# Four-rotor crop-spraying drone, 10 L

**Who needs it and why**
- Spray contractors, farmer cooperatives and research stations that treat small rice fields, where tractors bog down and people with knapsack sprayers breathe the spray.
- Sold through farm dealers, who also do the repairs. 200 a year.

**Work to be done**
- Carries 10 L (10 kg) of water-diluted pesticide.
- Hovers with a full tank for 0.18 h (11 minutes), drawing about 3,200 W.
- Lifts at least 1.6 times its full weight, also on nearly flat batteries.
- Sprays at least 2.5 L/min in all at 3 bar, over a swath of at least 3 m from 2 m above the crop.

**Handling**
- At most 18 kg with batteries and an empty tank, so that one person can lift it.
- Packs into 800 × 800 × 700 mm for a small van. One person opens and packs it without tools.
- The tank is filled, drained and its strainer cleaned with the tank in place.

**Environment**
- Outdoors and wet, IP54.

**Must fit**
- The battery packs that customers already own: 22.2 V, 16 Ah, 195 × 76 × 60 mm, 1.95 kg. Two aboard at most.
- Flat-fan spray tips in the usual quarter-turn caps.

**Cost**
- Parts and labour of USD 3,000 without batteries, for a dealer price near USD 5,000.

**The maker**
- A small drone workshop. At this volume it can pay for soft aluminium moulds, but not for hardened tools.
- Two fitters do all the assembly.

# The design

## What 10 L asks of each rotor

I estimate 14.9 kg with batteries. With 10 kg of liquid that is 24.9 kg, or 61 N per rotor. I size the drives for 65 N, which covers growth to 26.5 kg. The structure is sized for 150 N up at each hub, above full throttle at 44.4 V.

Two packs hold 2 × 22.2 V × 16 Ah = 710 Wh. Hovering for 0.18 h at 3,200 W takes 576 Wh, or 81 % of it. There is little to spare, so the propellers must be large, and large propellers make packing the hard problem.

## Choices that shape the machine

| Question | Chosen | Set aside | Why it loses |
|---|---|---|---|
| Propeller | 762 mm | 610 mm | Hover power goes with 1/diameter: 3,200 × 762/610 = 4,000 W, so 576 Wh lasts 8.6 minutes |
| Packing | Arms fold sideways | Fixed arms | Even without propellers, motors 983 mm apart and 88 mm across make 1,071 mm square |
| | | Arms fold down | 438 − 375 − 44 leaves 19 mm between motor pod and stubble |
| | | Arms unplug | Power, signal and a wet hose to part at four arms on every trip |
| Packs | In series, 44.4 V | In parallel, 22.2 V | 144 A in hover instead of 72 A |
| Nozzles | Under the motors | Separate boom | One more structure to carry and fold |
| Frame plates | 2 mm aluminium | Carbon laminate | About 43 % lighter at equal thickness, but the cost aim rules it out |

The motors stand 695 mm from the centre. That leaves 983 − 762 = 221 mm between neighbouring discs.

## Lift without a gearbox

The propeller gives 75 N for 2.5 N m at 3,000 rpm. Scaled with speed squared:

- Hover at 65 N: 2,800 rpm and 2.2 N m. The motor is rated at 3 N m.
- Full throttle at 4,000 rpm: 133 N and 4.4 N m. The motor peaks at 5 N m.

A 100 rpm/V outrunner does this directly at 44.4 V. Its stator and magnet ring are bought; base, bell cap and shaft are made here. Its shaft runs in two 12 × 24 × 6 mm bearings, preloaded by a wave spring. An 80 A controller lies on the floor of the motor pod, which cools it.

The blades fold on 12 mm bosses held between the hub and a cap plate. A blade's pull is estimated at 2.5 kN at most. Its eye has (40 − 14) × 6 = 156 mm² of net section, so it sees 16 MPa on average. The notch and weld line must still be reckoned in. A wave washer holds each blade where it is put for transport.

## A fold that carries 56 N m

The fold lies 375 mm inboard of the rotor, so peak lift bends it with 150 N × 375 mm = 56 N m. A vertical M5 pivot, 25 mm beside the arm's axis, guides the fold, and its friction keeps a folded arm stowed. The flight load goes through a sleeve.

Each hinge half ends in a half round. Together they form a 1:10 taper, and a hand-turned M40 × 1.5 sleeve draws itself onto it. The sleeve seats on two lands whose middles are 19.5 mm apart, so each carries about 150 × 351 / 19.5 = 2.7 kN. After 8 turns it is off its thread and slides along the tube until the hinge is free.

Each arm folds through 136 degrees, until its motor pod meets the next arm's hinge. All four arms fold the same way round.

Inboard is a 40 × 1.5 mm aluminium tube. Its worst section is the locating hole 125 mm from the centre: 150 N × 570 mm on about 1,550 mm³ is 55 MPa, or about 165 MPa at the hole's edge, against 240 MPa at yield. Fatigue there and the hinge's own strength must still be worked out. Two clamp rings 40 mm apart hold it between the frame plates. Outboard is a bought 35 × 32 mm carbon tube.

The leads to each motor run inside the arm, with two loose turns in the root tube and a braided sleeve across the hinge.

## Liquid low, packs on top

The tank hangs between the legs, so its weight reaches the skids without passing through the body. Its sides lean 21 degrees, parallel to the legs, and eight M4 bolts hold it. The packs lie in a channel on top and slide out forwards. The filler leans 30 degrees aft, clear of the body.

Liquid passes a basket at the filler, a suction strainer, a flow meter and a 5 L/min diaphragm pump. Hoses of 12 and then 8 mm lead to four drop rods, with slack past each fold. Size 02 tips give 0.8 L/min each at 3 bar. A check valve at each nozzle stops dripping.

## Keeping spray out

The bottom plate is a closed floor. The canopy comes down over foam collars on the arms, and the leads enter through grommets or, from the arms, through rubber bungs. The motors are still open: their windings are enamelled and water drains away. Each pod has a 4.5 mm drain at the outer side of its floor.

## How 200 a year are made

| Pieces | Material | Process | What it asks of the shape |
|---|---|---|---|
| Frame plates, deck, battery tray | Aluminium 6061-T6 | Laser | Flat, no tool |
| Radar bracket | Aluminium 5052-H32 | Laser, bend | 2 mm inside radius |
| Hinge halves, sleeve, motor base, bell cap | 6061-T6 | Turned, then milled or drilled | Round about one axis |
| Clamps, motor pod, hub, leg socket | 6061-T6 | Milled | Corners that a cutter reaches |
| Root tubes, legs, skids, mast | 6061-T6 | Sawn tube | Stock sizes |
| Motor shaft | Stainless steel 303 | Turned | |
| Tank | HDPE | Rotational moulding | Even wall, round corners |
| Filler neck and cap | HDPE | Turned | |
| Blades, leg tees, tank saddles | PA6-GF30 | Injection moulding | Draft; one tee half and one saddle half serve everywhere |
| Canopy | ASA | Moulded | 3 degrees of draft |
| Belly tray | ASA | Formed, routed | Sloping sides |
| Lamp box, aerial clip | PA12 | Printed | |
| Seals, pads | Foam, EPDM | Cut flat | |

Stators, magnet rings, controllers, pump, nozzles, carbon tubes, flight electronics and connectors are bought. No mould makes over 8 × 200 = 1,600 pieces a year, so soft aluminium will do.

## Two fitters, in this order

1. Bottom plate with leg sockets, posts and power board; then arm clamps, top plate and root tubes.
2. Belly tray, main leads, legs and skids.
3. Tank with pump, radar, lamp and battery tray, lifted in from below.
4. Arms, with each motor built on the bench; then nozzles and hoses.
5. Flight electronics, canopy, mast, packs and, last, propellers.

For service the canopy comes off with six screws. With the deck out, the power board lifts through the top plate.

## Check against the brief

- **10 L:** to be tested by filling. I estimate 10.0 L up to the filler, with no margin. The volume must be worked out before the mould is cut, and the tank enlarged if it is short.
- **0.18 h at 3,200 W:** to be tested. The packs hold enough on paper.
- **1.6 times the weight:** 4 × 133 N / 244 N = 2.2 at 44.4 V. On nearly flat ones I estimate 120 N per rotor, or 1.85 times even at 26.4 kg. To be tested on a thrust stand.
- **2.5 L/min at 3 bar:** 4 × 0.8 = 3.2 L/min by tip size; to be tested with this pump.
- **3 m swath:** to be tested, as downwash shapes it.
- **18 kg:** not shown. I estimate 14.9 kg, but the aluminium may bring it to about 16.4 kg, just 9 % inside. All pieces must be weighed before release.
- **800 × 800 × 700 mm:** met, at about 680 × 645 × 626 mm. The widest points are folded blades, 262 + 34 + 43 mm from the middle.
- **No tools to open or pack:** met for blades and straps. The sleeves' taper locks itself; the torque to free it by hand isn't shown, and must be worked out and tested.
- **Filling, draining and cleaning in place:** met. The strainer unscrews from below.
- **IP54:** missed at the drives. IP5X shuts out a 1 mm wire, but the pod drains are 4.5 mm, the motor vents 9 mm and the gaps under the turning bells 2 mm wide. Drains and vents need dust-proof covers that still let water out, and the gaps a dust seal. The rest is to be tested.
- **Customers' packs and quarter-turn caps:** met in size and voltage. A pack whose main plug isn't a QS8-S needs one fitted.
- **USD 3,000:** not costed, nor is the dealer price near USD 5,000; both must be worked out before release. Aluminium plates, stock tubes, bought stators and magnet rings, and few moulds serve it.

Weak spots that stay open:

- Only friction keeps a lock sleeve from unscrewing in flight. It needs a catch, which isn't in the model yet.
- Pulling a battery plug is the only hard isolation. The buyer must be asked if that is enough.
- The pump's diaphragm alone separates liquid from motor. A drained gap must be added there.
- The take-off mass is estimated at 24.9 kg and may reach 26.4 kg, so the machine may fall outside a legal class that ends at 25 kg. Whether the buyer needs that class is still to be asked.

One that I can't release: the 150 A main fuse bears the 210 A of full throttle only for a limited time, and if it blows in flight all four rotors stop. Freshly charged packs, at 50.4 V, can raise that to 210 × (50.4 / 44.4)² = 271 A. Before release it must give way to a fuse that carries this until the packs are empty and still breaks a short before the leads burn; whether the leads, the battery plugs, rated for 150 A, and the power board's terminals, rated for 250 A, last as long must still be checked. The model still has the 150 A fuse.

Nor do I accept full throttle on fresh packs: it can reach 133 × (50.4 / 44.4)² = 171 N and 5.7 N m per rotor, beyond the structure's 150 N and the motor's 5 N m. Before release the flight controller must hold the throttle to 44.4 / 50.4 = 88 % on full packs, and free it as their voltage falls. This limit isn't set yet, so the fuse must still be chosen for 271 A.

design.py (build123d, millimetres) builds the pieces and their assembly, and ends with product, the parts list, where each made piece names the folder of its shop programs. Its other words: bodies: what moves as one, the first standing still; joins: how the copies of a body hold; joints: a tree, each at 0 in the pose drawn; stops: copies that meet at the end of a range; cables: drawn only; order: each copy with the way it comes from, and how far; show: about six seconds of the product at work; carries: the load of its use; yearly: how many are made in a year; spec: the ratings, loads, sizes and flows of such a product; drives: what moves each axis; tools: tool points with their payload; balances: it walks, flies, swims or balances; tolerances: datums, sizes and fits that matter, by piece. Part 1 of 4:

FILE: design.py
"""Four-rotor crop sprayer with a 10 L tank, folding arms and folding 30 inch propellers."""

import functools
import math

from build123d import *


# ---- Skeleton
ARM_Z = 438
MOTOR_R = 695
FOLD_R = 320
ARM_ANGLES = (45, 135, 225, 315)
BLADE_ANGLES = (85, 35, 45, 75)
SPINS = (1, -1, 1, -1)  # +1 is counter-clockwise from above: the starboard front rotor (-x, -y) and its opposite, as the flight controller expects
CLEAR = {3: 3.4, 4: 4.5, 5: 5.5, 6: 6.6}
PITCH = {3: 0.5, 4: 0.7, 5: 0.8, 6: 1}
CLINCH_HOLE = 4.2  # self-clinching nut M3
BOND, CLAMP_PLAY = 0.1, 0.1  # play of a bonded seat, and of a clamp before it is tightened
TUBE_PLAY, LEAD_IN = 0.2, 0.8  # play of a closed seat on stock tube, and the chamfer at a seat's mouth
PLUG_WAY_D = 18  # bungs and bushes pass an XT60 plug on its leads

# ---- Canopy and belly tray
BODY_X, BODY_Y, BODY_FACET, BODY_CORNER = 140, 168, 163, 24
SKIRT_Z, CREASE_Z, CREASE_R = 408, 474, 5
SHELL_WALL, SHELL_DRAFT = 1.8, 3
ROOF_RISE = (0, 15, 26, 33, 37, 38, 36, 32, 25, 15, 0)  # above the crease, nose to tail
ROOF_STEPS = ((0, 1), (24, 1), (38, 0.98), (46, 0.96), (54, 0.68), (62, 0.66), (76, 0.63), (83, 0.61), (90, 0.36), (97, 0.34), (108, 0.31), (114, 0.29), (120, 0.1), (130, 0.06), (150, 0))
ROOF_Y = 175
ARM_NOTCH_D, NOTCH_DROP = 44, 32
BELLY_Z, BELLY_RIM_Z, BELLY_RIM_IN, BELLY_FLOOR_IN, BELLY_R = 394, 411, 4, 15, 8
BELLY_WALL = 2
BELLY_SCREWS = [(x, y) for x in (-45, 45) for y in (-125, 125)]
LEAD_HOLES, LEAD_HOLE_D = [(-18, -100), (18, -100), (0, 90)], 20
TAIL_LAMP_Y, TAIL_LAMP_HOLE = 130, 6
SEAL_T, SEAL_IN, SEAL_WIDTH = 3, 1, 10
ARM_SEAL_D, ARM_SEAL_DROP, ARM_SEAL_T, ARM_SEAL_GRIP = 46, 24.2, 6, 0.5

# ---- Centre frame
PLATE_T, PLATE_GAP = 2, 46
LOW_Z, TOP_Z = ARM_Z - PLATE_GAP / 2 - PLATE_T, ARM_Z + PLATE_GAP / 2  # undersides of the two plates
LOW_PLATE_IN, TOP_PLATE_IN, WINDOW_R = 3, 6, 8
END_WINDOW, END_WINDOW_Y = (70, 60), 110
SIDE_WINDOW, SIDE_WINDOW_X = (36, 56), 102
HATCH = (106, 106, 20)  # the power board lifts out through it
CLAMP_RS, CLAMP_W, CLAMP_T, CLAMP_BOLT_Y, CLAMP_SLIT, CLAMP_CORNER = (85, 125), 56, 10, 24, 3, 2
CLAMP_SPAN, CLAMP_WEB, CLAMP_LIP = CLAMP_RS[1] - CLAMP_RS[0], 20, 1.5
POST_W, POST_BACK_IN, POST_SCREW_IN, POST_Y, POST_TAP = 10, 15, 11, 22, 9
POST_FACE_IN = (ARM_Z - SKIRT_Z) * math.tan(math.radians(SHELL_DRAFT)) + SHELL_WALL
POSTS = [(0, -BODY_Y, -90), (0, BODY_Y, 90), *[(s * BODY_X, y, 90 - 90 * s) for s in (1, -1) for y in (-POST_Y, POST_Y)]]
DECK, DECK_T, DECK_SCREWS = (136, 136), 1.5, [(x, y) for x in (-62, 62) for y in (-16, 16)]
DECK_CORNER, DECK_SLOT, DECK_SLOT_Y = (28, 30), (40, 12), 36
DECK_Z = TOP_Z + PLATE_T
BOARD_W, BOARD_FACET, BOARD_T, BOARD_LIFT, BOARD_HOLE = 100, 52, 2, 12, 3.2
BOARD_SCREWS = [(0, 44), (0, -44), (44, 0), (-44, 0)]
TERMINALS, TERMINAL_W, TERMINAL_H, TERMINAL_TAP = [(-12, -14), (12, -14)], 13, 11, 9.5  # M6 terminal blocks
PIN_ROWS, PIN_PITCH, PIN_HOLE = 5, 2.54, 1.6  # their pins
LUG_T, LUG_BARREL_Z, CONICAL_T = 1.2, 4.4, {5: 1.2, 6: 1.5}  # M6 ring lugs, DIN 6796 washers
PUMP_SOCKET, MODULE_SOCKET, LAMP_SOCKET, HUB_SOCKET = (31.5, 16), (-31.5, 16), (-14, 41), (14, 41)
XT60_PITCH, XT60_BACK, XT60_HOLE = 7.2, 7.65, 2.7  # AMASS XT60PW
BOARD_Z = LOW_Z + PLATE_T + BOARD_LIFT

# ---- Arms; the hinge pieces have x outward from the pivot
ROOT_D, SOCKET_D, SOCKET_START = 40, 43, -65
ROOT_WALL, ROOT_START, LOCATE_D, SOCKET_END = 1.5, CLAMP_RS[0] - CLAMP_T / 2 + CLAMP_LIP, 3.2, -17
RIVET_XS, RIVET_HOLE, RIVET_GRIP = (-56, -28), 3.1, 3.2
FOLD_Y, FOLD_RANGE, PIVOT_D = 25, 136, 5.1
EAR_R, EAR_IN, EAR_OUT, LUG_BACK, LUG_FILLET = 6, 7, 15, -14, 7.5
FOLD_BUSH_D, FOLD_BUSH_L, FOLD_FLANGE_D, FOLD_FLANGE_T = 7, 4, 11, 1
FORK_HALF, FORK_FLOOR = EAR_IN + FOLD_FLANGE_T, -10.5  # the bolt pinches the ears on the flanges
HINGE_BLANK_D, BUTT_GAP, EAR_STEP_Y, EAR_STEP_R = 69, 0.2, 16, 3
COLLAR_D, COLLAR_END = 46, 8
CONE_D, CONE_SLOPE, TONGUE_END, RING_START = 44, 0.1, 38, 38.3  # a self-locking 1:10 taper over both half rings
LOCK_D, LOCK_PITCH, LOCK_START, LOCK_END, RELIEF_D, LOCK_TURNS = 40, 1.5, 41, 52, 37.6, 20  # M40 x 1.5
ROOT_BORE, TIP_BORE, TIP_FLARE, SPIGOT_END = 30, 27, 4, 90
TUBE_PIN_X, TUBE_PIN_D, TUBE_PIN_L, TUBE_HOLE = LOCK_END + 2.5, 3, 4, 3.1  # the pin and the screw that clock the arm tube
SLEEVE_D, SLEEVE_TAIL_D, SLEEVE_START, SLEEVE_END = 48, 41, 10, 62
SLEEVE_LAND, SLEEVE_THREAD, SLEEVE_RELIEF_D, SLEEVE_LIP, SLEEVE_LIP_D = 7, (40.5, 51.5), 40.6, 55.5, 35.6
WIPER_X, WIPER_W, WIPER_D = 57, 2.65, 38.3  # groove for an O-ring 35 x 2
FLUTES, FLUTE_D, FLUTE_DEPTH, FLUTE_START = 12, 8, 0.8, 29
TUBE_D, TIE_R = 35, 242
TUBE_BORE = 32
BUNG_R, BUNG_L, BUNG_GRIP = 88, 8, 0.6
COIL_START, COIL_PITCH, COIL_TURNS, COIL_R, BUNDLE_R = 135, 60, 2, 11, 4  # slack of the leads for the fold

# ---- Motor pod; z from the arm's axis, the neck toward -x
POD_D, POD_BOTTOM, POD_TOP = 88, -20, 12
POD_WALL, POD_FLOOR = 2, 3.5
NECK_D, NECK_START, NECK_END, NECK_HALF, NECK_CROWN, NECK_FILLET = 39.5, -97, -48, 21, 20, 7.5
NECK_SEAT, NECK_PAD, NECK_SCREW_X = -51, 4, -74
CONTROLLER, CONTROLLER_X, PHASE_PLUG, PHASE_PLUG_AT = (56, 40, 14), 3, (20, 8), (12, 6)
POD_EAR_Y, POD_EAR_Z, POD_EAR_END, POD_SCREW_Y, POD_SCREW_XS, POD_SPOT_D, POD_SPOT_Z = 30, 7, -66, 24.5, (-90, -75), 8, 6.5
SLIT_W, SLIT_SAW_D, SLIT_Y, SLIT_END = 1.5, 50, 40, -70
POD_WAY_D, POD_BOSS_D, POD_FILLET = 20, 9, 5.5
BASE_SCREW_R, BASE_SPOT_D, BASE_SPOT = 38, 6.5, 1
LAMP_STEM_X, LAMP_STEM_D = -36, 6
DRAIN_X, DRAIN_D = 37, CLEAR[4]  # water leaves by the floor before it reaches the phase plug

# ---- Motor
BASE_TOP, BASE_SPIGOT_D, BASE_SPIGOT_Z, BASE_RECESS_D, BASE_RECESS_Z = 16, 66.9, 10.5, 62, 13.5
TOWER_D, TOWER_STEP_D, TOWER_TOP, TOWER_LIP_D, PHASE_R, PHASE_D, PHASE_ANGLES = 32, 38, 43.5, 21, 24.5, 7, (158, 180, 202)
BEARING_BORE, BEARING_D, BEARING_W, BEARING_RACE = 12, 24, 6, 15.8  # 6901
BEARING_ZS, BEARING_SPRING_H = (17, 36), 0.8
CLIP_GROOVE_D, CLIP_GROOVE_W, CLIP_T = 25.2, 1.3, 1.2  # DIN 472, 24 x 1.2
CLIP_Z = BEARING_ZS[0] - BEARING_SPRING_H - CLIP_T
STATOR_D, STATOR_Z, STATOR_H, SLOTS, MAGNETS = 81, 21, 20, 36, 42
BELL_D, BELL_Z, BELL_SEAM, BELL_TOP = 88, 18, 44, 48
BELL_BORE, BELL_SPIGOT_Z, BELL_RECESS_D, BELL_RECESS_Z, BELL_BOSS_D, HUB_Z = 85, 41.5, 81, 45, 54, 53
VENTS, VENT_R, VENT_W, VENT_ARC = 6, 34, 9, 30
SHAFT_SEAT_D, SHAFT_PRESS, SHAFT_HEAD_D, SHAFT_HEAD_H, SHAFT_END, SHAFT_TAP = 15, 0.04, 18, 2.5, BEARING_ZS[0] + 0.5, 11

# ---- Propeller, 30 x 11 inch: 75 N and 2.5 N m at 3000 rpm
HUB_L, HUB_W, HUB_T, HUB_CAP_T, HUB_SLOT = 102, 34, 5, 2.5, (46, 9)
BLADE_PIVOT, BLADE_BOSS_D, HUB_POST_D, HUB_POST_Y = 34, 11.94, 8, 11
BLADE_ROOT_R, BLADE_ROOT_T, BLADE_RANGE = 20, 6, 90
BLADE_BUSH_BORE, BLADE_BUSH_D, SHIM_D, SHIM_T, PIVOT_SPRING_GAP = 12, 14, 30, 0.5, 0.7  # the wave washer presses in its gap with 140 N
HUB_GAP = BLADE_ROOT_T + 2 * SHIM_T + PIVOT_SPRING_GAP
HUB_POST_X = BLADE_PIVOT - BLADE_ROOT_R - HUB_POST_D / 2
HUB_POSTS = [(x, y) for x in (-HUB_POST_X, HUB_POST_X) for y in (-HUB_POST_Y, HUB_POST_Y)]
BLADE_Z = HUB_Z + HUB_T + SHIM_T + BLADE_ROOT_T / 2
# span from the pivot, chord, thickness, pitch angle, lift of the chord line
BLADE_ROWS = ((20, 2 * BLADE_ROOT_R, BLADE_ROOT_T, 0, 0), (34, 41, 5.9, 5, 0), (54, 47, 5.6, 14, 0), (82, 58, 4.8, 19, 1), (118, 66, 4.2, 16.5, 2), (167, 63, 3.7, 13, 3),
              (222, 54, 3.1, 10.5, 5), (277, 43, 2.5, 8.5, 7), (322, 31, 1.9, 7.5, 9), (347, 19, 1.5, 7, 10))
BLADE_CAMBER = 0.025  # of the chord; with the fuller upper side the section has 4 %
BLADE_TAIL = 0.7  # trailing edge land

# ---- Drop rods; z from the underside of the pod
HOLDER_D, HOLDER_L = 20, 50
HOLDER_FLANGE_D, HOLDER_FLANGE_T, HOLDER_SCREW_R = 33, 3, 13.2
HOLDER_SPIGOT, HOLDER_BORE, HOLDER_BORE_Z, HOLDER_HOLLOW_D, HOLDER_HOLLOW = 14, 6, -37, 16, 30
PORT_Z, PORT_D, PORT_PITCH, PORT_STUD, PORT_SPOT_D, PORT_SPOT_X = -42, 8, 1, 5, 12, -7.5  # M8 x 1 push fitting
ROD_D, ROD_L = 16, 108
ROD_WALL, ROD_THREAD_D, ROD_PITCH, ROD_TAP = 1.5, 14, 1, 16  # M14 x 1 at both ends
ROD_MOUTH_D, ROD_MOUTH, ROD_GROOVE_D, ROD_GROOVE = 14.1, 4.5, 11.7, (1.5, 3.5)  # seat and groove of an O-ring 11.5 x 1.5
NOZZLE_L, NOZZLE_CAP_H, VALVE_Z, ELBOW_RISE = 52, 20, -31, 25

# ---- Landing gear; s runs up the leg from the skid's axis
SKID_X, SKID_Z, SKID_L, LEG_Y, LEG_LEAN = 262, 18, 516, 63, 21
LEG_D = 20
LEG_WALL, LEG_START, LEG_END = 1.5, 11, 403
AERIAL_S, FOAM_D, FOAM_START, TEE_L, TEE_H = 289, 36, 86, 42, 42
TEE_BOLT_S, SADDLE_S, LEAD_TIE_S, SOCKET_BOLT_S, FOAM_GRIP = 30, 262, 330, 384, 1
TEE_WALL, TEE_BOSS_D, TEE_BOSS_Z, SPLIT_GAP, MOULD_DRAFT = 3, 9, 14.5, 0.2, 2
SADDLE_L, SADDLE_BOSS_D, SADDLE_Z, SADDLE_BOLTS = 26, 10, 16, [(-14.5, 0), (14.5, 0)]  # the bolts pass beside the leg
LEG_SOCKET_W, LEG_SOCKET_D, LEG_SOCKET_MOUTH, LEG_SOCKET_STEP, LEG_SOCKET_CUT = 26, 25, 373, 393, 8
LEG_FOOT_X, LEG_FOOT_H, LEG_FOOT_FILLET, LEG_FOOT_SCREW_X, LEG_FOOT_TAP = 82, 17, 6, 88, 11.5
LEG_BOLT_X = (CLAMP_RS[1] + CLAMP_BOLT_Y) / math.sqrt(2)  # one bolt of each arm clamp goes into the socket
LEG_BOLT_DY = (CLAMP_RS[1] - CLAMP_BOLT_Y) / math.sqrt(2) - LEG_Y
LEG_SLOPE = math.tan(math.radians(LEG_LEAN))
BELLY_NOTCH_X, BELLY_NOTCH_W, BELLY_NOTCH_R = 79, 30, 4

# ---- Tank
TANK_ZS, TANK_EDGE = (150, 235, 312), 12
TANK_WALL, INSERT_FLANGE = 3, 3
TANK_SIDE = [SKID_X - (z - SKID_Z) * LEG_SLOPE - (SADDLE_Z + INSERT_FLANGE) / math.cos(math.radians(LEG_LEAN)) for z in TANK_ZS[1:]]
# each face of the right half: the way that it looks, and its distance at the bottom, the waist and the top
TANK_FACES = ((-90, (108, 168, 166)), (-53, (112, 176, 174)), (0, (64, *TANK_SIDE)), (42, (96, 184, 178)), (90, (96, 234, 229)))
TANK_CORNERS = (16, 26, 24)
CHANNEL_Z, CHANNEL_X, CHANNEL_END, CHANNEL_DRAFT, CHANNEL_R, CHANNEL_EDGE = 288, 88, 96, 15, 6, 6
FILLER_LEAN, FILLER_FACET_Y, FILLER_DOWN, FILLER_HOLE = 30, 134, 47, 62  # the neck leans aft, clear of the body, on a sloping facet
NECK_FLANGE_D, NECK_FLANGE_T, FILLER_D, FILLER_PITCH, FILLER_H, FILLER_BORE, FILLER_RELIEF = 76, 3, 70, 3, 48, 56, (66, 6)
FILLER_THREAD, BEAD_D, BEAD_W, BASKET_SEAT_D, BASKET_SEAT, BASKET_L = 15, 63, 1, 60, 2.5, 70
OUTLET_AT, OUTLET_HOLE, OUTLET_D, OUTLET_PITCH, OUTLET_SEAT = (6, 38), 28, 20, 1.5, -9  # M20 x 1.5
CAP_D, CAP_H, CAP_TOP, CAP_RIBS, CAP_VENT_D, GASKET_T, GASKET_SQUEEZE = 82, 23, 4, 12, 6, 2, 0.3
CAP_RELIEF_D, CAP_FLUTE_D, CAP_FLUTE_DEPTH, CAP_FLUTE_L = 71, 10, 2, 18
INSERT_HOLE, INSERT_TAP = 9, 10
NOSE_INSERT_X, NOSE_INSERT_Z = 19, 258
TRAY, TRAY_Y, TRAY_T, TRAY_SCREWS = (160, 228), -30, 2, [(x, y) for x in (-55, 55) for y in (-105, 105)]
TRAY_WINDOW, TRAY_WINDOWS = (52, 74), [(x, y) for x in (-36, 36) for y in (-46, 46)]
TRAY_Z = CHANNEL_Z + INSERT_FLANGE
PACK, STRAP_YS, STRAP_W, STRAP_T = (76, 195, 60), (-55, 55), 25, 1.5
PAD_T = 1.5
FUSE, FUSE_Y, FUSE_EAR_Y, FUSE_EAR_T = (64, 24, 16), -72, 17, 3  # holder for a MIDI fuse
FUSE_SCREWS = [(0, FUSE_Y + s * FUSE_EAR_Y) for s in (-1, 1)]
PACK_Z, STRAP_H = TRAY_Z + TRAY_T + PAD_T, TRAY_T + PAD_T + PACK[2]

# ---- Under and on the tank
PUMP_Z, PUMP_FEET, PUMP_FOOT_T = 123, [(x, y) for y in (-70, -14) for x in (-36, 36)], 3
PUMP_TOP = TANK_ZS[0] - INSERT_FLANGE
BRACKET_T, BRACKET_R, BRACKET_W, BRACKET_X, BRACKET_WEB_X, BRACKET_Z, RADAR_SCREW_YS = 2, 2, 36, 44, 23, 97, (-12, 12)
LAMP_BOX, LAMP_CORNER, LAMP_DOWN, LAMP_VISOR = (96, 70, 19), 6, 54, 5
LAMP_WALL = 2
LAMP_WINDOW, LAMP_WINDOWS = (21, 15), [(x, y) for x in (-15, 15) for y in (-13, 13)]
LAMP_SCREW_X, LAMP_SCREW_SEAT, LAMP_BACK_T, LAMP_LEAD_X, LAMP_LEAD_D, LAMP_PILOT = 39, 3.5, 1.5, 18, 5, 2.2
LAMP_BOSS, LAMP_POST_D, LAMP_SPOT_D, LAMP_LEAD_Z = (17, 13), 7, 8.6, 5
LAMP_GASKET_T, LAMP_GASKET_WINDOW, LAMP_STOP_D, LAMP_STOP_H = 3, (60, 60), 8, 2
LENS, LENS_T = (56, 45), 2
LAMP_BOARD, LAMP_BOARD_T, LAMP_BOARD_Z, LAMP_BOARD_SCREWS = (62, 62), 1.6, 7, [(0, -27), (0, 27)]
LAMP_SCREWS = [(-LAMP_SCREW_X, 0), (LAMP_SCREW_X, 0)]
AERIAL_DROP, AERIAL_L, AERIAL_D = 34, 150, 8
AERIAL_SOCKET, CLIP_H, CLIP_EAR, CLIP_EAR_HALF, CLIP_SLIT, CLIP_SCREW_Y = 9, 14, 23, 5, 2, 18.5
PUMP_PORT_Z, PUMP_ROTOR_Y, RADAR_D, RADAR_H = 110, -78, 84, 28
PLUG_AT, PLUG_TURN, PLUG_DROP, PLUG_L, PLUG_SECTION, MAIN_LEAD_D = (138, -142, 218), 18, 30, 30, (26, 13), 6.5

# ---- Mast; z from the arm's axis
MAST_R, MAST_CLAMP_D, MAST_CLAMP_T, MAST_CLAMP_TOP, MAST_CLAMP_EAR, MAST_CLAMP_W, MAST_CLAMP_FILLET = 205, 46, 14, 30, -33, 16, 3
MAST_CLAMP_SCREW_Z = -27.5
MAST_FOOT_D, MAST_FOOT_TIP, MAST_FOOT_H = 14, 11, 20
MAST_STUD, MAST_SOCKET, MAST_RELIEF, MAST_WALL = 9, 14, (4.6, 2), 1.5
MAST_D, MAST_TOP, ANTENNA_D, ANTENNA_Z = 8, 172, 68, 166

UP = (Align.CENTER, Align.CENTER, Align.MIN)
DOWN = (Align.CENTER, Align.CENTER, Align.MAX)


def polar(r, angle):
    return r * math.cos(math.radians(angle)), r * math.sin(math.radians(angle))


def half_section(points, axis="Z"):
    """Half of a round piece's section, from (diameter, place along the axis) pairs."""
    return Face(Wire.make_polygon([(d / 2, 0, s) if axis == "Z" else (s, d / 2, 0) for d, s in points]))


def rounded_outline(points, radius, z=0):
    face = Face(Wire.make_polygon([(x, y, z) for x, y in points]))
    return face.fillet_2d(radius, face.vertices())


def body_outline(inset, z=0):
    """The eight-sided plan of the body, drawn in by inset."""
    x, y, both = BODY_X - inset, BODY_Y - inset, (BODY_FACET - inset) * math.sqrt(2)
    half = [(both - y, -y), (x, x - both), (x, both - x), (both - y, y)]
    return rounded_outline(half + [(-u, -v) for u, v in half], BODY_CORNER - inset, z)


def on_arms(points):
    """Points given along and across one arm, for all four arms."""
    return [tuple(Vector(*p).rotate(Axis.Z, a))[:2] for a in ARM_ANGLES for p in points]


CLAMP_BOLTS = on_arms([(r, y) for r in CLAMP_RS for y in (-CLAMP_BOLT_Y, CLAMP_BOLT_Y)])
NUT_BOLTS = [p for p in CLAMP_BOLTS if abs(abs(p[0]) - LEG_BOLT_X) > 1]
LOCATE_SCREWS = on_arms([(r, 0) for r in CLAMP_RS])
DRIVE_PINS = on_arms([(BOARD_FACET - XT60_BACK, s * XT60_PITCH / 2) for s in (-1, 1)])
LEG_SIDES = ((1, 1), (-1, 1), (-1, -1), (1, -1))
LEG_FOOT_HOLES = [(x, y) for x in (LEG_FOOT_SCREW_X, LEG_BOLT_X) for y in (-LEG_BOLT_DY, LEG_BOLT_DY)]
LEG_SCREWS = [(sx * x, sy * (LEG_Y + y)) for sx, sy in LEG_SIDES for x, y in LEG_FOOT_HOLES[:3]]
POST_SCREWS = [(x - polar(POST_SCREW_IN, a)[0], y - polar(POST_SCREW_IN, a)[1]) for x, y, a in POSTS]
BASE_SCREWS = [polar(BASE_SCREW_R, a) for a in (45, 135, 225, 315)]
PHASE_HOLES = [polar(PHASE_R, a) for a in PHASE_ANGLES]
HOLDER_SCREWS = [polar(HOLDER_SCREW_R, a) for a in (0, 120, 240)]

# ---- Frames in which the pieces stand
FLIP = Rot(180, 0, 0)
ARMS = [Pos(0, 0, ARM_Z) * Rot(0, 0, a) for a in ARM_ANGLES]
HINGES = [arm * Pos(FOLD_R, 0, 0) for arm in ARMS]
MOTORS = [arm * Pos(MOTOR_R, 0, 0) for arm in ARMS]
ROTORS = [m * Rot(0, 0, b - a) for m, a, b in zip(MOTORS, ARM_ANGLES, BLADE_ANGLES)]
BLADES = [[r * Rot(0, 0, a) * Pos(BLADE_PIVOT, 0, BLADE_Z) for a in (0, 180)] for r in ROTORS]
HOLDERS = [m * Pos(0, 0, POD_BOTTOM) for m in MOTORS]
NOZZLES = [h * Pos(0, 0, -HOLDER_L - ROD_L) for h in HOLDERS]
LEGS = [Pos(sx * SKID_X, sy * LEG_Y, SKID_Z) * Rot(0, 0, 90 - 90 * sx) * Rot(0, -LEG_LEAN, 0) for sx, sy in LEG_SIDES]
SKIDS = [Pos(sx * SKID_X, 0, SKID_Z) * Rot(0, -sx * LEG_LEAN, 0) * Rot(-90, 0, 0) for sx in (1, -1)]
OUTWARD, INWARD = Location(Plane((0, 0, 0), (0, 1, 0), (1, 0, 0))), Location(Plane((0, 0, 0), (0, -1, 0), (-1, 0, 0)))
CANOPY_SCREWS = [Pos(x, y, ARM_Z) * Rot(0, 0, a) * Pos(-POST_FACE_IN, 0, 0) * Rot(0, 90 - SHELL_DRAFT, 0) for x, y, a in POSTS]
NOSE = TANK_FACES[0][1]
NOSE_SLOPE = math.degrees(math.atan2(NOSE[1] - NOSE[0], TANK_ZS[1] - TANK_ZS[0]))
NOSE_LEAN = math.degrees(math.atan2(NOSE[1] - NOSE[2], TANK_ZS[2] - TANK_ZS[1]))
LAMP_SEAT = Pos(0, -NOSE[1], TANK_ZS[1]) * Rot(90 + NOSE_SLOPE, 0, 0) * Pos(0, -LAMP_DOWN, 0)
LAMP = LAMP_SEAT * Pos(0, 0, INSERT_FLANGE + LAMP_BACK_T + LAMP_STOP_H)
TANK_BOLTS = [leg * Pos(0, 0, SADDLE_S) * OUTWARD * Pos(x, y, 0) for leg in LEGS for x, y in SADDLE_BOLTS]
INSERTS = [
    *[bolt * Pos(0, 0, -SADDLE_Z - INSERT_FLANGE) for bolt in TANK_BOLTS],
    *[Pos(x, TRAY_Y + y, CHANNEL_Z) for x, y in TRAY_SCREWS],
    *[Pos(x, y, TANK_ZS[0]) * FLIP for x, y in PUMP_FEET],
    *[LAMP_SEAT * Pos(x, y, 0) for x, y in LAMP_SCREWS],
    *[Pos(0, -NOSE[1], TANK_ZS[1]) * Rot(90 - NOSE_LEAN, 0, 0) * Pos(s * NOSE_INSERT_X, NOSE_INSERT_Z - TANK_ZS[1], 0) for s in (-1, 1)],
]
FILLER = Pos(0, FILLER_FACET_Y, TANK_ZS[2]) * Rot(-FILLER_LEAN, 0, 0) * Pos(0, FILLER_DOWN, 0)
OUTLET = Pos(*OUTLET_AT, TANK_ZS[0])
LEAD_TIES = [LEGS[k] * Pos(0, 0, LEAD_TIE_S) * Rot(0, 0, a) for k, a in ((3, 0), (2, 180))]
MAST = ARMS[0] * Pos(MAST_R, 0, 0)
AERIAL_CLIP = LEGS[0] * Pos(0, 0, AERIAL_S)
AERIAL_SEAT = Pos(6, -17, 0) * Rot(0, 90 + AERIAL_DROP + LEG_LEAN, 0)

RADAR = Pos(0, PUMP_FEET[0][1], BRACKET_Z)
PACKS = [Pos(s * PACK[0] / 2, TRAY_Y, PACK_Z) for s in (1, -1)]
PLUGS = [Pos(s * PLUG_AT[0], *PLUG_AT[1:]) * Rot(0, 0, 90 - s * (90 - PLUG_TURN)) * Rot(0, PLUG_DROP, 0) for s in (1, -1)]
BALANCE_PLUGS = [Pos(x, -152, 303) * Rot(0, 0, -90) for x in (28, -28)]
ELBOWS = [h * Pos(PORT_SPOT_X, 0, PORT_Z) * Rot(0, 0, 180) for h in HOLDERS]
METER = Pos(78, 2, PUMP_PORT_Z)
PUMP_INLET, PUMP_OUTLET = Vector(40, 2, PUMP_PORT_Z - PUMP_Z), Vector(-18, 32, PUMP_PORT_Z - PUMP_Z)
HOSE_TEES = [Pos(PUMP_OUTLET.X, 78, PUMP_PORT_Z) * Rot(0, 0, 180), Pos(70, -76, 98) * Rot(0, 0, 35), Pos(-78, 14, 96) * Rot(0, 0, -20)]
SERVICE_PLUG = Pos(29, 4, 26)
BOARD_TOP = BOARD_Z + BOARD_T
LUG_Z = BOARD_TOP + TERMINAL_H
CONTROLLER_TOP = POD_BOTTOM + POD_FLOOR + CONTROLLER[2]
PHASE_SOCKET = Pos(*PHASE_PLUG_AT, CONTROLLER_TOP + PHASE_PLUG[1] / 2) * Rot(0, 0, -90)
DRIVE_SOCKETS = [Rot(0, 0, a) * Pos(BOARD_FACET, 0, BOARD_TOP) for a in ARM_ANGLES]
DECK_TOP = DECK_Z + DECK_T
MODULE_Y, MODULE_X = 55, 51


# ---- Shells

def roof_section(y, rise, drop):
    """A section of all that lies under the canopy's roof: the spine and two terraces on each side."""
    steps = [(-x, f) for x, f in ROOF_STEPS[:0:-1]] + list(ROOF_STEPS)
    slopes = [0, *(rise * (b[1] - a[1]) / (b[0] - a[0]) for a, b in zip(steps, steps[2:])), 0]
    poles = [Vector(x, y, CREASE_Z + rise * f - drop * math.hypot(1, m)) for (x, f), m in zip(steps, slopes)]
    top = Edge.make_bspline(poles, [0] * 3 + list(range(len(poles) - 2)) + [len(poles) - 3] * 3, 3)
    corners = [poles[-1], Vector(poles[-1].X, y, BELLY_Z - 20), Vector(poles[0].X, y, BELLY_Z - 20), poles[0]]
    return Face(Wire([top, *(Edge.make_line(a, b) for a, b in zip(corners, corners[1:]))]))


@functools.cache
def canopy_form(wall, bottom):
    slope, top = math.tan(math.radians(SHELL_DRAFT)), CREASE_Z + max(ROOF_RISE) + 10
    with BuildPart() as form:
        loft([body_outline(wall + (z - SKIRT_Z) * slope, z) for z in (bottom, top)], ruled=True)
        loft([roof_section(ROOF_Y * (2 * k / (len(ROOF_RISE) - 1) - 1), rise, wall) for k, rise in enumerate(ROOF_RISE)], mode=Mode.INTERSECT)
        fillet(form.faces().sort_by(Axis.Z)[-1].edges(), CREASE_R - wall)
    return form.part


def arm_notches():
    with BuildPart() as notches:
        for angle in ARM_ANGLES:
            with BuildSketch(Plane(Rot(0, 0, angle) * Pos(BODY_FACET - 12, 0, ARM_Z) * OUTWARD)):
                Circle(ARM_NOTCH_D / 2)
                Trapezoid(ARM_NOTCH_D + 2 * NOTCH_DROP * math.tan(math.radians(SHELL_DRAFT)), NOTCH_DROP, 90 - SHELL_DRAFT, align=(Align.CENTER, Align.MAX))
            extrude(amount=20)
    return notches.part


def make_canopy():
    with BuildPart() as canopy:
        add(canopy_form(0, SKIRT_Z))
        add(canopy_form(SHELL_WALL, SKIRT_Z - 1), mode=Mode.SUBTRACT)
        add(arm_notches(), mode=Mode.SUBTRACT)
        with Locations(*CANOPY_SCREWS):
            Cylinder(CLEAR[4] / 2, 10, mode=Mode.SUBTRACT)
    return canopy.part


@functools.cache
def belly_form(wall, top):
    slope = (BELLY_FLOOR_IN - BELLY_RIM_IN) / (BELLY_RIM_Z - BELLY_Z)
    with BuildPart() as form:
        loft([body_outline(BELLY_FLOOR_IN - (z - BELLY_Z) * slope + wall * math.hypot(1, slope), z) for z in (BELLY_Z + wall, top)], ruled=True)
        fillet(form.faces().sort_by(Axis.Z)[0].edges(), BELLY_R - wall)
    return form.part


def make_belly_tray():
    with BuildPart() as tray:
        add(belly_form(0, BELLY_RIM_Z))
        add(belly_form(BELLY_WALL, BELLY_RIM_Z + 1), mode=Mode.SUBTRACT)
        with BuildSketch(Plane.XY.offset(BELLY_Z - 1)):
            with Locations(*[(sx * BODY_X, sy * LEG_Y) for sx, sy in LEG_SIDES]):
                RectangleRounded(2 * (BODY_X - BELLY_NOTCH_X), BELLY_NOTCH_W, BELLY_NOTCH_R)
            for places, d in ((BELLY_SCREWS + FUSE_SCREWS, CLEAR[4]), (LEAD_HOLES, LEAD_HOLE_D), ([(0, TAIL_LAMP_Y)], TAIL_LAMP_HOLE)):
                with Locations(*places):
                    Circle(d / 2)
        extrude(amount=BELLY_RIM_Z - BELLY_Z + 2, mode=Mode.SUBTRACT)
    return tray.part


def make_rim_seal():
    with BuildPart() as seal:
        extrude(body_outline(SEAL_IN), SEAL_T, dir=(0, 0, 1))
        extrude(body_outline(SEAL_IN + SEAL_WIDTH), SEAL_T, dir=(0, 0, 1), mode=Mode.SUBTRACT)
    return seal.part


def make_arm_seal():
    """A collar on the root tube that fills the canopy's notch and stands on the bottom plate; y is up."""
    with BuildPart() as seal:
        with BuildSketch():
            Circle(ARM_SEAL_D / 2)
            Trapezoid(ARM_SEAL_D + 2 * ARM_SEAL_DROP * math.tan(math.radians(SHELL_DRAFT)), ARM_SEAL_DROP, 90 - SHELL_DRAFT, align=(Align.CENTER, Align.MAX))
            Circle((ROOT_D - ARM_SEAL_GRIP) / 2, mode=Mode.SUBTRACT)
        extrude(amount=ARM_SEAL_T)
    return seal.part


# ---- Tank

def tank_outline(level, wall):
    """The plan of the tank at its bottom (0), waist (1) or top (2), one wall inside the skin."""
    z = TANK_ZS[level] + wall * (1, 0.35, -1)[level]
    lines = []
    for angle, far in TANK_FACES:
        spans = [k for k in (0, 1) if level in (k, k + 1)]
        slopes = [(far[k + 1] - far[k]) / (TANK_ZS[k + 1] - TANK_ZS[k]) for k in spans]
        lines.append((*polar(1, angle), sum(far[level] + m * (z - TANK_ZS[level]) - wall * math.hypot(1, m) for m in slopes) / len(slopes)))
    half = [((d * v - e * b) / (a * v - u * b), (a * e - u * d) / (a * v - u * b)) for (a, b, d), (u, v, e) in zip(lines, lines[1:])]
    return rounded_outline(half + [(-x, y) for x, y in half[::-1]], TANK_CORNERS[level] - wall, z)


@functools.cache
def tank_form(wall):
    """The tank's skin, or with a wall the room inside it."""
    slope, floor, top = math.tan(math.radians(CHANNEL_DRAFT)), CHANNEL_Z - wall, TANK_ZS[2] + 10
    with BuildPart() as channel:
        grown = [(z, wall * math.hypot(1, slope) + (z - CHANNEL_Z) * slope) for z in (floor, top)]
        loft([rounded_outline([(-CHANNEL_X - g, -250), (CHANNEL_X + g, -250), (CHANNEL_X + g, CHANNEL_END + g), (-CHANNEL_X - g, CHANNEL_END + g)], 16 + g, z) for z, g in grown], ruled=True)
        fillet(channel.faces().sort_by(Axis.Z)[0].edges(), CHANNEL_R + wall)
    with BuildPart() as form:
        loft([tank_outline(level, wall) for level in range(3)], ruled=True)
        facet = Plane(FILLER).offset(-wall)
        split(bisect_by=facet, keep=Keep.BOTTOM)
        fillet(form.edges().filter_by(lambda e: e.bounding_box().size.Z < 0.01 or abs(facet.to_local_coords(e @ 0.5).Z) < 0.001), TANK_EDGE - wall)
        skin = form.part
        add(channel.part, mode=Mode.SUBTRACT)
        fillet(form.edges().filter_by(lambda e: all(body.shell().distance_to(e @ 0.5) < 0.001 for body in (skin, channel.part))), CHANNEL_EDGE - wall)
    return form.part


def make_tank():
    with BuildPart() as tank:
        add(tank_form(0))
        add(tank_form(TANK_WALL), mode=Mode.SUBTRACT)
        for places, d in ((INSERTS, INSERT_HOLE), ([FILLER], FILLER_HOLE), ([OUTLET], OUTLET_HOLE)):
            with Locations(*places):
                Cylinder(d / 2, 4 * TANK_WALL, mode=Mode.SUBTRACT)
    return tank.part


# ---- Blades

def neck_share(x):
    """1 at the plain neck, 0 where the airfoil is whole."""
    return max(0, 1 - (x - BLADE_ROWS[0][0]) / (BLADE_ROWS[2][0] - BLADE_ROWS[0][0])) ** 1.5


def blade_point(row, hand, u, height=0):
    """The point u chords behind the nose, at a height over the camber line; the nose is toward +y (hand 1) or -y."""
    x, chord, _, angle, lift = row
    square = neck_share(x)
    y, z, _ = Vector(chord * (0.36 + 0.14 * square - u), height + 4 * BLADE_CAMBER * chord * u * (1 - u) * (1 - square)).rotate(Axis.Z, angle)
    return Vector(x, hand * y, z + lift)


def blade_section(row, hand):
    """A cambered airfoil; at the root it is the plain neck."""
    thick, square = row[2], neck_share(row[0])
    stations, shape = (0.03, 0.12, 0.3, 0.5, 0.75, 1), (0.45, 0.8, 1, 0.9, 0.55, 0)
    us = [u * (1 - square) if k == 0 else u for k, u in enumerate(stations)]
    top, bottom = [[blade_point(row, hand, u, side * ((BLADE_TAIL / 2 + f * (thick - BLADE_TAIL) * share) * (1 - square) + thick / 2 * square)) for u, f in zip(us, shape)]
                   for side, share in ((1, 0.78), (-1, 0.22))]
    curves = [Edge.make_spline(top, parameters=stations), Edge.make_line(top[-1], bottom[-1]), Edge.make_spline(bottom[::-1], parameters=[1 - u for u in stations[::-1]])]
    return Face(Wire([*curves, Edge.make_spline([bottom[0], blade_point(row, hand, 0), top[0]], parameters=[0, 0.4, 1])]))


@functools.cache
def make_blade_ccw():
    """The eye is moulded round a bronze bush; its 156 mm2 bear a pull of 1 kN in hover and 2.5 kN at most."""
    with BuildPart() as blade:
        with BuildSketch():
            Circle(BLADE_ROOT_R)
            Rectangle(BLADE_ROWS[0][0], 2 * BLADE_ROOT_R, align=(Align.MIN, Align.CENTER))
            Circle(BLADE_BUSH_D / 2, mode=Mode.SUBTRACT)
        extrude(amount=BLADE_ROOT_T / 2, both=True)
        loft([blade_section(row, 1) for row in BLADE_ROWS])
    return blade.part


def make_blade_cw():
    with BuildPart() as blade:
        add(make_blade_ccw())
        mirror(about=Plane.XZ, mode=Mode.REPLACE)
    return blade.part


# ---- Centre frame

def make_bottom_plate():
    """The closed floor of the electronics bay."""
    with BuildPart() as plate:
        with BuildSketch():
            add(body_outline(LOW_PLATE_IN))
            for places, d in ((CLAMP_BOLTS + LEG_SCREWS, CLEAR[4]), (POST_SCREWS + BOARD_SCREWS + BELLY_SCREWS, CLEAR[3]), (LEAD_HOLES, LEAD_HOLE_D)):
                with Locations(*places):
                    Circle(d / 2, mode=Mode.SUBTRACT)
        extrude(amount=PLATE_T)
    return plate.part


def make_top_plate():
    with BuildPart() as plate:
        with BuildSketch():
            add(body_outline(TOP_PLATE_IN))
            RectangleRounded(*HATCH, mode=Mode.SUBTRACT)
            with Locations((0, -END_WINDOW_Y), (0, END_WINDOW_Y)):
                RectangleRounded(*END_WINDOW, WINDOW_R, mode=Mode.SUBTRACT)
            with Locations((-SIDE_WINDOW_X, 0), (SIDE_WINDOW_X, 0)):
                RectangleRounded(*SIDE_WINDOW, WINDOW_R, mode=Mode.SUBTRACT)
            for places, d in ((CLAMP_BOLTS, CLEAR[4]), (POST_SCREWS + LOCATE_SCREWS, CLEAR[3]), (DECK_SCREWS, CLINCH_HOLE)):
                with Locations(*places):
                    Circle(d / 2, mode=Mode.SUBTRACT)
        extrude(amount=PLATE_T)
    return plate.part


def make_deck():
    with BuildPart() as deck:
        with BuildSketch():
            add(rounded_outline([(sx * x, sy * y) for sx, sy, way in ((1, 1, 1), (-1, 1, -1), (-1, -1, 1), (1, -1, -1))
                                 for x, y in ((DECK[0] / 2, DECK_CORNER[1]), (DECK_CORNER[0], DECK[1] / 2))[::way]], WINDOW_R))
            with Locations((0, -DECK_SLOT_Y), (0, DECK_SLOT_Y)):
                SlotOverall(*DECK_SLOT, mode=Mode.SUBTRACT)
            with Locations(*DECK_SCREWS):
                Circle(CLEAR[3] / 2, mode=Mode.SUBTRACT)
        extrude(amount=DECK_T)
    return deck.part


def make_arm_clamp():
    """Two slit rings between the plates, and webs that pass the arm's moment from one to the other; the tube stops on a lip. y is up."""
    with BuildPart() as clamp:
        with BuildSketch():
            RectangleRounded(CLAMP_W, PLATE_GAP, CLAMP_CORNER)
            Circle(ROOT_D / 2 - ROOT_WALL, mode=Mode.SUBTRACT)
            Rectangle(CLAMP_W, CLAMP_SLIT, align=(Align.MIN, Align.CENTER), mode=Mode.SUBTRACT)
        extrude(amount=(CLAMP_SPAN + CLAMP_T) / 2, both=True)
        with Locations((0, 0, (CLAMP_SPAN + CLAMP_T) / 2)):
            CounterSinkHole((ROOT_D + CLAMP_PLAY) / 2, (ROOT_D + CLAMP_PLAY) / 2 + LEAD_IN, CLAMP_SPAN + CLAMP_T - CLAMP_LIP, 90)
        with Locations(*[(0, s * (PLATE_GAP + CLAMP_WEB) / 2, 0) for s in (-1, 1)]):
            Box(CLAMP_W, PLATE_GAP, CLAMP_SPAN - CLAMP_T, mode=Mode.SUBTRACT)
        with Locations(*[Pos(0, PLATE_GAP / 2, s * CLAMP_SPAN / 2) * Rot(-90, 0, 0) for s in (-1, 1)]):
            with Locations((-CLAMP_BOLT_Y, 0), (CLAMP_BOLT_Y, 0)):
                Hole(CLEAR[4] / 2)
            Hole(3 / 2, PLATE_GAP / 4)
    return clamp.part


def make_canopy_post():
    """Spaces the plates, and takes a canopy screw on its sloping face; x is outward."""
    lean, back = PLATE_GAP / 2 * math.tan(math.radians(SHELL_DRAFT)), POST_FACE_IN - POST_BACK_IN
    with BuildPart() as post:
        with BuildSketch(Plane.XZ):
            Polygon((back, -PLATE_GAP / 2), (lean, -PLATE_GAP / 2), (-lean, PLATE_GAP / 2), (back, PLATE_GAP / 2), align=None)
        extrude(amount=POST_W / 2, both=True)
        with Locations(Rot(0, 90 - SHELL_DRAFT, 0)):
            Hole(3 / 2)
        with Locations(*[turn * Pos(POST_FACE_IN - POST_SCREW_IN, 0, PLATE_GAP / 2) for turn in (Location(), FLIP)]):
            Hole(3 / 2, POST_TAP)
    return post.part


def plain_tube(d, wall, start, end, holes=()):
    """A length of tube along z with holes (diameter, z, angle round the axis, through both walls or not)."""
    with BuildPart() as tube:
        with BuildSketch(Plane.XY.offset(start)):
            Circle(d / 2)
            Circle(d / 2 - wall, mode=Mode.SUBTRACT)
        extrude(amount=end - start)
        for size, z, angle, through in holes:
            with Locations(Rot(0, 0, angle) * Pos(d / 2, 0, z) * OUTWARD):
                Hole(size / 2, d if through else d / 2)
    return tube.part


# ---- Arms

ROOT_END = FOLD_R + SOCKET_END
ROOT_HOLES = [*[(LOCATE_D, r, 90, False) for r in CLAMP_RS], *[(RIVET_HOLE, FOLD_R + x, 0, True) for x in RIVET_XS]]
TUBE_L = MOTOR_R + NECK_SEAT - FOLD_R - LOCK_END
SOCKET_BORE, SPIGOT_D = ROOT_D + TUBE_PLAY, TUBE_BORE - TUBE_PLAY


def on_cone(x):
    return CONE_D - CONE_SLOPE * (x - COLLAR_END), x


HINGE_ROOT_PROFILE = [(SOCKET_BORE + 1, SOCKET_START), (SOCKET_D - 0.6, SOCKET_START), (SOCKET_D, SOCKET_START + 0.3), (SOCKET_D, LUG_BACK), (HINGE_BLANK_D, LUG_BACK),
                      (HINGE_BLANK_D, COLLAR_END), on_cone(COLLAR_END), on_cone(TONGUE_END - 1), (LOCK_D - 1, TONGUE_END), (ROOT_BORE + 2, TONGUE_END), (ROOT_BORE, TONGUE_END - 1),
                      (ROOT_BORE, SOCKET_END), (SOCKET_BORE, SOCKET_END), (SOCKET_BORE, SOCKET_START + 0.5)]
HINGE_TIP_PROFILE = [(TIP_BORE + TIP_FLARE, -EAR_R), (HINGE_BLANK_D, -EAR_R), (HINGE_BLANK_D, COLLAR_END), on_cone(COLLAR_END), on_cone(TONGUE_END),
                     (RELIEF_D, TONGUE_END), (RELIEF_D, LOCK_START), (LOCK_D, LOCK_START), (LOCK_D, LOCK_END - 1), (LOCK_D - 2, LOCK_END), (SPIGOT_D, LOCK_END),
                     (SPIGOT_D, SPIGOT_END - 0.5), (SPIGOT_D - 1, SPIGOT_END), (TIP_BORE + 1, SPIGOT_END), (TIP_BORE, SPIGOT_END - 0.5), (TIP_BORE, TIP_FLARE), (TIP_BORE + TIP_FLARE, 0)]
# the sleeve seats on a land at each end of the taper, and is free of it between them
SLEEVE_LANDS = [[on_cone(x), on_cone(x + SLEEVE_LAND)] for x in (SLEEVE_START + 0.5, TONGUE_END - 1 - SLEEVE_LAND)]
SLEEVE_PROFILE = [(CONE_D + 0.8, SLEEVE_START), (SLEEVE_D - 1, SLEEVE_START), (SLEEVE_D, SLEEVE_START + 0.5), (SLEEVE_D, SLEEVE_LIP + 1),
                  (SLEEVE_TAIL_D, SLEEVE_END), (SLEEVE_LIP_D, SLEEVE_END), (SLEEVE_LIP_D, WIPER_X + WIPER_W), (WIPER_D, WIPER_X + WIPER_W), (WIPER_D, WIPER_X), (SLEEVE_LIP_D, WIPER_X),
                  (SLEEVE_LIP_D, SLEEVE_LIP), (SLEEVE_RELIEF_D, SLEEVE_LIP), (SLEEVE_RELIEF_D, SLEEVE_THREAD[1]), (LOCK_D, SLEEVE_THREAD[1]), (LOCK_D, SLEEVE_THREAD[0]),
                  (SLEEVE_LANDS[1][1][0], SLEEVE_THREAD[0]), *SLEEVE_LANDS[1][::-1], (SLEEVE_LANDS[0][1][0], SLEEVE_LANDS[1][0][1] - 1), *SLEEVE_LANDS[0][::-1]]


def make_root_tube():
    return plain_tube(ROOT_D, ROOT_WALL, ROOT_START, ROOT_END, ROOT_HOLES)


def eared_circle(d, reach, half, radius):
    """A circle with a square ear toward +x, filleted where they meet."""
    with BuildSketch() as outline:
        Circle(d / 2)
        Rectangle(reach, 2 * half, align=(Align.MIN, Align.CENTER))
        fillet(outline.vertices().filter_by(lambda v: 0 < v.X < reach - 0.1 and abs(abs(v.Y) - half) < 0.01), radius)
    return outline.sketch


def hinge_root_outline():
    return eared_circle(COLLAR_D, FOLD_Y + EAR_R, EAR_OUT, LUG_FILLET)


def hinge_tip_outline():
    """The collar of the moving half, cut back beside its ear to clear the ears of the fixed half."""
    with BuildSketch() as outline:
        Circle(COLLAR_D / 2)
        with Locations((EAR_STEP_Y, 0)):
            Rectangle(COLLAR_D, COLLAR_D, align=(Align.MIN, Align.CENTER), mode=Mode.SUBTRACT)
        Rectangle(FOLD_Y + EAR_R, 2 * EAR_IN, align=(Align.MIN, Align.CENTER))
        fillet(outline.vertices().filter_by(lambda v: abs(v.X - EAR_STEP_Y) < 0.01 and abs(v.Y) < EAR_IN + 0.01), EAR_STEP_R)
    return outline.sketch


def make_hinge_root():
    with BuildPart() as root:
        revolve(half_section(HINGE_ROOT_PROFILE, "X"), Axis.X)
        extrude(Plane.YZ * hinge_root_outline(), -SOCKET_START, both=True, mode=Mode.INTERSECT)
        with BuildSketch():
            Rectangle(TONGUE_END, HINGE_BLANK_D, align=(Align.MIN, Align.MIN))
            with Locations((0, FOLD_Y)):
                Circle(EAR_R, mode=Mode.SUBTRACT)
        extrude(amount=COLLAR_D, both=True, mode=Mode.SUBTRACT)
        with Locations((FORK_FLOOR, 0, 0)):
            Box(TONGUE_END, HINGE_BLANK_D, 2 * FORK_HALF, align=(Align.MIN, Align.MIN, Align.CENTER), mode=Mode.SUBTRACT)
        with Locations((0, FOLD_Y, 0)):
            Hole(PIVOT_D / 2)
        with Locations(*[Pos(x, 0, 0) * Rot(90, 0, 0) for x in RIVET_XS]):
            Hole(RIVET_HOLE / 2)
    return root.part

def make_hinge_tip():
    with BuildPart() as tip:
        revolve(half_section(HINGE_TIP_PROFILE, "X"), Axis.X)
        with BuildSketch(Plane.YZ.offset(-EAR_R)):
            Circle(HINGE_BLANK_D)
            add(hinge_tip_outline(), mode=Mode.SUBTRACT)
        extrude(amount=EAR_R + COLLAR_END, mode=Mode.SUBTRACT)
        with BuildSketch():
            Polygon((-2 * EAR_R, -COLLAR_D), (RING_START, -COLLAR_D), (RING_START, 0), (BUTT_GAP, 0), (BUTT_GAP, FOLD_Y), (0, FOLD_Y), (0, COLLAR_D), (-2 * EAR_R, COLLAR_D), align=None)
            with Locations((0, FOLD_Y)):
                Circle(EAR_R, mode=Mode.SUBTRACT)
                Rectangle(EAR_R, 2 * EAR_R, align=(Align.MIN, Align.CENTER), mode=Mode.SUBTRACT)
        extrude(amount=COLLAR_D, both=True, mode=Mode.SUBTRACT)
        with Locations((0, FOLD_Y, 0)):
            Hole(FOLD_BUSH_D / 2)
        with Locations((TUBE_PIN_X, 0, SPIGOT_D / 2)):
            Hole(TUBE_PIN_D / 2, SPIGOT_D / 2)
    return tip.part


def make_lock_sleeve():
    with BuildPart() as sleeve:
        revolve(half_section(SLEEVE_PROFILE, "X"), Axis.X)
        with BuildSketch(Plane.YZ.offset(FLUTE_START)):
            with PolarLocations((SLEEVE_D + FLUTE_D) / 2 - FLUTE_DEPTH, FLUTES):
                Circle(FLUTE_D / 2)
        extrude(amount=SLEEVE_END - FLUTE_START, mode=Mode.SUBTRACT)
    return sleeve.part


# ---- Drives

NECK_SCREW = Pos(NECK_SCREW_X, -NECK_HALF, 0) * Rot(90, 0, 0)


def pod_outline():
    with BuildSketch() as outline:
        Circle(POD_D / 2)
        Rectangle(-NECK_START, 2 * NECK_HALF, align=(Align.MAX, Align.CENTER))
        with Locations((NECK_START, 0)):
            Rectangle(POD_EAR_END - NECK_START, POD_EAR_Y, align=(Align.MIN, Align.MIN))
        fillet(outline.vertices().filter_by(lambda v: NECK_START + 1 < v.X < 0 and abs(abs(v.Y) - NECK_HALF) < 0.01), NECK_FILLET)
    return outline.sketch


def pod_pocket():
    with BuildSketch() as pocket:
        Circle(POD_D / 2 - POD_WALL)
        with Locations(*BASE_SCREWS):
            Circle(POD_BOSS_D / 2, mode=Mode.SUBTRACT)
        offset(amount=-POD_FILLET)
        offset(amount=POD_FILLET)
    return pocket.sketch


def neck_outline():
    """The clamp's ear on one side, and a pad for the locating screw on the other."""
    x, y = polar(NECK_D / 2, math.degrees(math.atan2(NECK_PAD, NECK_HALF) + math.acos(NECK_D / 2 / math.hypot(NECK_PAD, NECK_HALF))))
    with BuildSketch() as outline:
        add(eared_circle(NECK_D, POD_EAR_Y, POD_EAR_Z, NECK_FILLET))
        Polygon((-x, y), (-NECK_HALF, NECK_PAD), (-NECK_HALF, -NECK_PAD), (-x, -y), align=None)
    return outline.sketch


def make_motor_pod():
    with BuildPart() as pod:
        extrude(Plane.XY.offset(POD_BOTTOM) * pod_outline(), NECK_CROWN - POD_BOTTOM)
        with Locations((NECK_END, 0, POD_TOP)):
            Box(2 * POD_D, 2 * POD_D, POD_D, align=(Align.MIN, Align.CENTER, Align.MIN), mode=Mode.SUBTRACT)
        with BuildSketch(Plane.YZ.offset(NECK_START)):
            Circle(POD_D)
            add(neck_outline(), mode=Mode.SUBTRACT)
        extrude(amount=NECK_END - NECK_START, mode=Mode.SUBTRACT)
        extrude(Plane.XY.offset(POD_BOTTOM + POD_FLOOR) * pod_pocket(), POD_D, dir=(0, 0, 1), mode=Mode.SUBTRACT)
        with Locations(Pos(NECK_START, 0, 0) * INWARD):
            CounterBoreHole(POD_WAY_D / 2, (TUBE_D + CLAMP_PLAY) / 2, NECK_SEAT - NECK_START, -NECK_START - POD_D / 4)
            Cone((TUBE_D + CLAMP_PLAY) / 2, (TUBE_D + CLAMP_PLAY) / 2 + LEAD_IN, LEAD_IN, align=DOWN, mode=Mode.SUBTRACT)
        with Locations(NECK_SCREW):
            Hole(3 / 2, NECK_HALF / 2)
        with BuildSketch():
            with Locations((SLIT_END + NECK_START / 2, SLIT_Y)):
                SlotCenterToCenter(-NECK_START, SLIT_SAW_D)
        extrude(amount=SLIT_W / 2, both=True, mode=Mode.SUBTRACT)
        with Locations(*[(x, POD_SCREW_Y, POD_SPOT_Z) for x in POD_SCREW_XS]):
            Cylinder(POD_SPOT_D / 2, POD_D, align=UP, mode=Mode.SUBTRACT)
            Hole(CLEAR[4] / 2, POD_SPOT_Z)
            Hole(4 / 2, NECK_D / 2)
        with Locations(*[Pos(x, y, POD_BOTTOM) * FLIP for x, y in BASE_SCREWS]):
            CounterBoreHole(CLEAR[3] / 2, BASE_SPOT_D / 2, BASE_SPOT)
        for places, d in ((HOLDER_SCREWS, 3), ([(LAMP_STEM_X, 0)], LAMP_STEM_D), ([(DRAIN_X, 0)], DRAIN_D)):
            with Locations(*[(x, y, POD_BOTTOM + POD_FLOOR) for x, y in places]):
                Hole(d / 2, POD_FLOOR)
    return pod.part


BEARING_TOP = BEARING_ZS[1] + BEARING_W
BASE_PROFILE = [(BEARING_D + 0.6, BASE_RECESS_Z), (BASE_RECESS_D, BASE_RECESS_Z), (BASE_RECESS_D, BASE_SPIGOT_Z), (BASE_SPIGOT_D - 1, BASE_SPIGOT_Z), (BASE_SPIGOT_D, BASE_SPIGOT_Z + 0.5),
                (BASE_SPIGOT_D, POD_TOP), (POD_D, POD_TOP), (POD_D, BASE_TOP - 1), (POD_D - 2, BASE_TOP), (TOWER_STEP_D, BASE_TOP), (TOWER_STEP_D, STATOR_Z), (TOWER_D, STATOR_Z),
                (TOWER_D, TOWER_TOP - 0.5), (TOWER_D - 1, TOWER_TOP), (TOWER_LIP_D, TOWER_TOP), (TOWER_LIP_D, BEARING_TOP), (BEARING_D, BEARING_TOP), (BEARING_D, CLIP_Z + CLIP_GROOVE_W),
                (CLIP_GROOVE_D, CLIP_Z + CLIP_GROOVE_W), (CLIP_GROOVE_D, CLIP_Z), (BEARING_D, CLIP_Z), (BEARING_D, BASE_RECESS_Z + 0.3)]
BELL_PROFILE = [(SHAFT_SEAT_D, BELL_RECESS_Z), (BELL_RECESS_D, BELL_RECESS_Z), (BELL_RECESS_D, BELL_SPIGOT_Z), (BELL_BORE - BOND / 2 - 0.8, BELL_SPIGOT_Z), (BELL_BORE - BOND / 2, BELL_SPIGOT_Z + 0.4),
                (BELL_BORE - BOND / 2, BELL_SEAM), (BELL_D, BELL_SEAM), (BELL_D, BELL_TOP - 1.5), (BELL_D - 3, BELL_TOP), (BELL_BOSS_D + 2, BELL_TOP), (BELL_BOSS_D, BELL_TOP + 1),
                (BELL_BOSS_D, HUB_Z - 0.5), (BELL_BOSS_D - 1, HUB_Z), (SHAFT_SEAT_D + 0.8, HUB_Z), (SHAFT_SEAT_D, HUB_Z - 0.4)]
SHAFT_PROFILE = [(0, SHAFT_END + SHAFT_TAP), (5, SHAFT_END + SHAFT_TAP), (5, SHAFT_END), (BEARING_BORE - 1, SHAFT_END), (BEARING_BORE, SHAFT_END + 0.5), (BEARING_BORE, BEARING_TOP),
                 (SHAFT_SEAT_D - 0.6, BEARING_TOP), (SHAFT_SEAT_D + SHAFT_PRESS, BEARING_TOP + 1), (SHAFT_SEAT_D + SHAFT_PRESS, HUB_Z), (SHAFT_HEAD_D - BOND / 2, HUB_Z),
                 (SHAFT_HEAD_D - BOND / 2, HUB_Z + SHAFT_HEAD_H - 0.5), (SHAFT_HEAD_D - BOND / 2 - 1, HUB_Z + SHAFT_HEAD_H), (0, HUB_Z + SHAFT_HEAD_H)]
SPACER_L = BEARING_ZS[1] - BEARING_ZS[0] - BEARING_W
SPACER_FLOAT = 0.3  # the shaft's screw clamps the inner rings, and the wave spring preloads both bearings through their balls
OUTER_SPACER, INNER_SPACER = (BEARING_D - BOND, TOWER_LIP_D, SPACER_L - SPACER_FLOAT), (SHAFT_SEAT_D, BEARING_BORE + BOND, SPACER_L)


def make_motor_base():
    with BuildPart() as base:
        revolve(half_section(BASE_PROFILE), Axis.Z)
        with Locations(*BASE_SCREWS):
            Hole(3 / 2)
        with Locations(*PHASE_HOLES):
            Hole(PHASE_D / 2)
    return base.part


def bell_vents():
    with BuildSketch() as vents:
        for k in range(VENTS):
            SlotArc(Edge.make_circle(VENT_R, start_angle=k * 360 / VENTS - VENT_ARC / 2, end_angle=k * 360 / VENTS + VENT_ARC / 2), VENT_W)
    return vents.sketch


def make_bell_cap():
    with BuildPart() as cap:
        revolve(half_section(BELL_PROFILE), Axis.Z)
        extrude(bell_vents(), HUB_Z, dir=(0, 0, 1), mode=Mode.SUBTRACT)
        with Locations(*HUB_POSTS):
            Hole(3 / 2)
    return cap.part


def make_motor_shaft():
    with BuildPart() as shaft:
        revolve(half_section(SHAFT_PROFILE), Axis.Z)
    return shaft.part


def spacer_profile(d, bore, length):
    return [(bore, 0), (d - 0.6, 0), (d, 0.3), (d, length - 0.3), (d - 0.6, length), (bore + 0.6, length), (bore, length - 0.3)]


def make_outer_spacer():
    with BuildPart() as spacer:
        revolve(half_section(spacer_profile(*OUTER_SPACER)), Axis.Z)
    return spacer.part
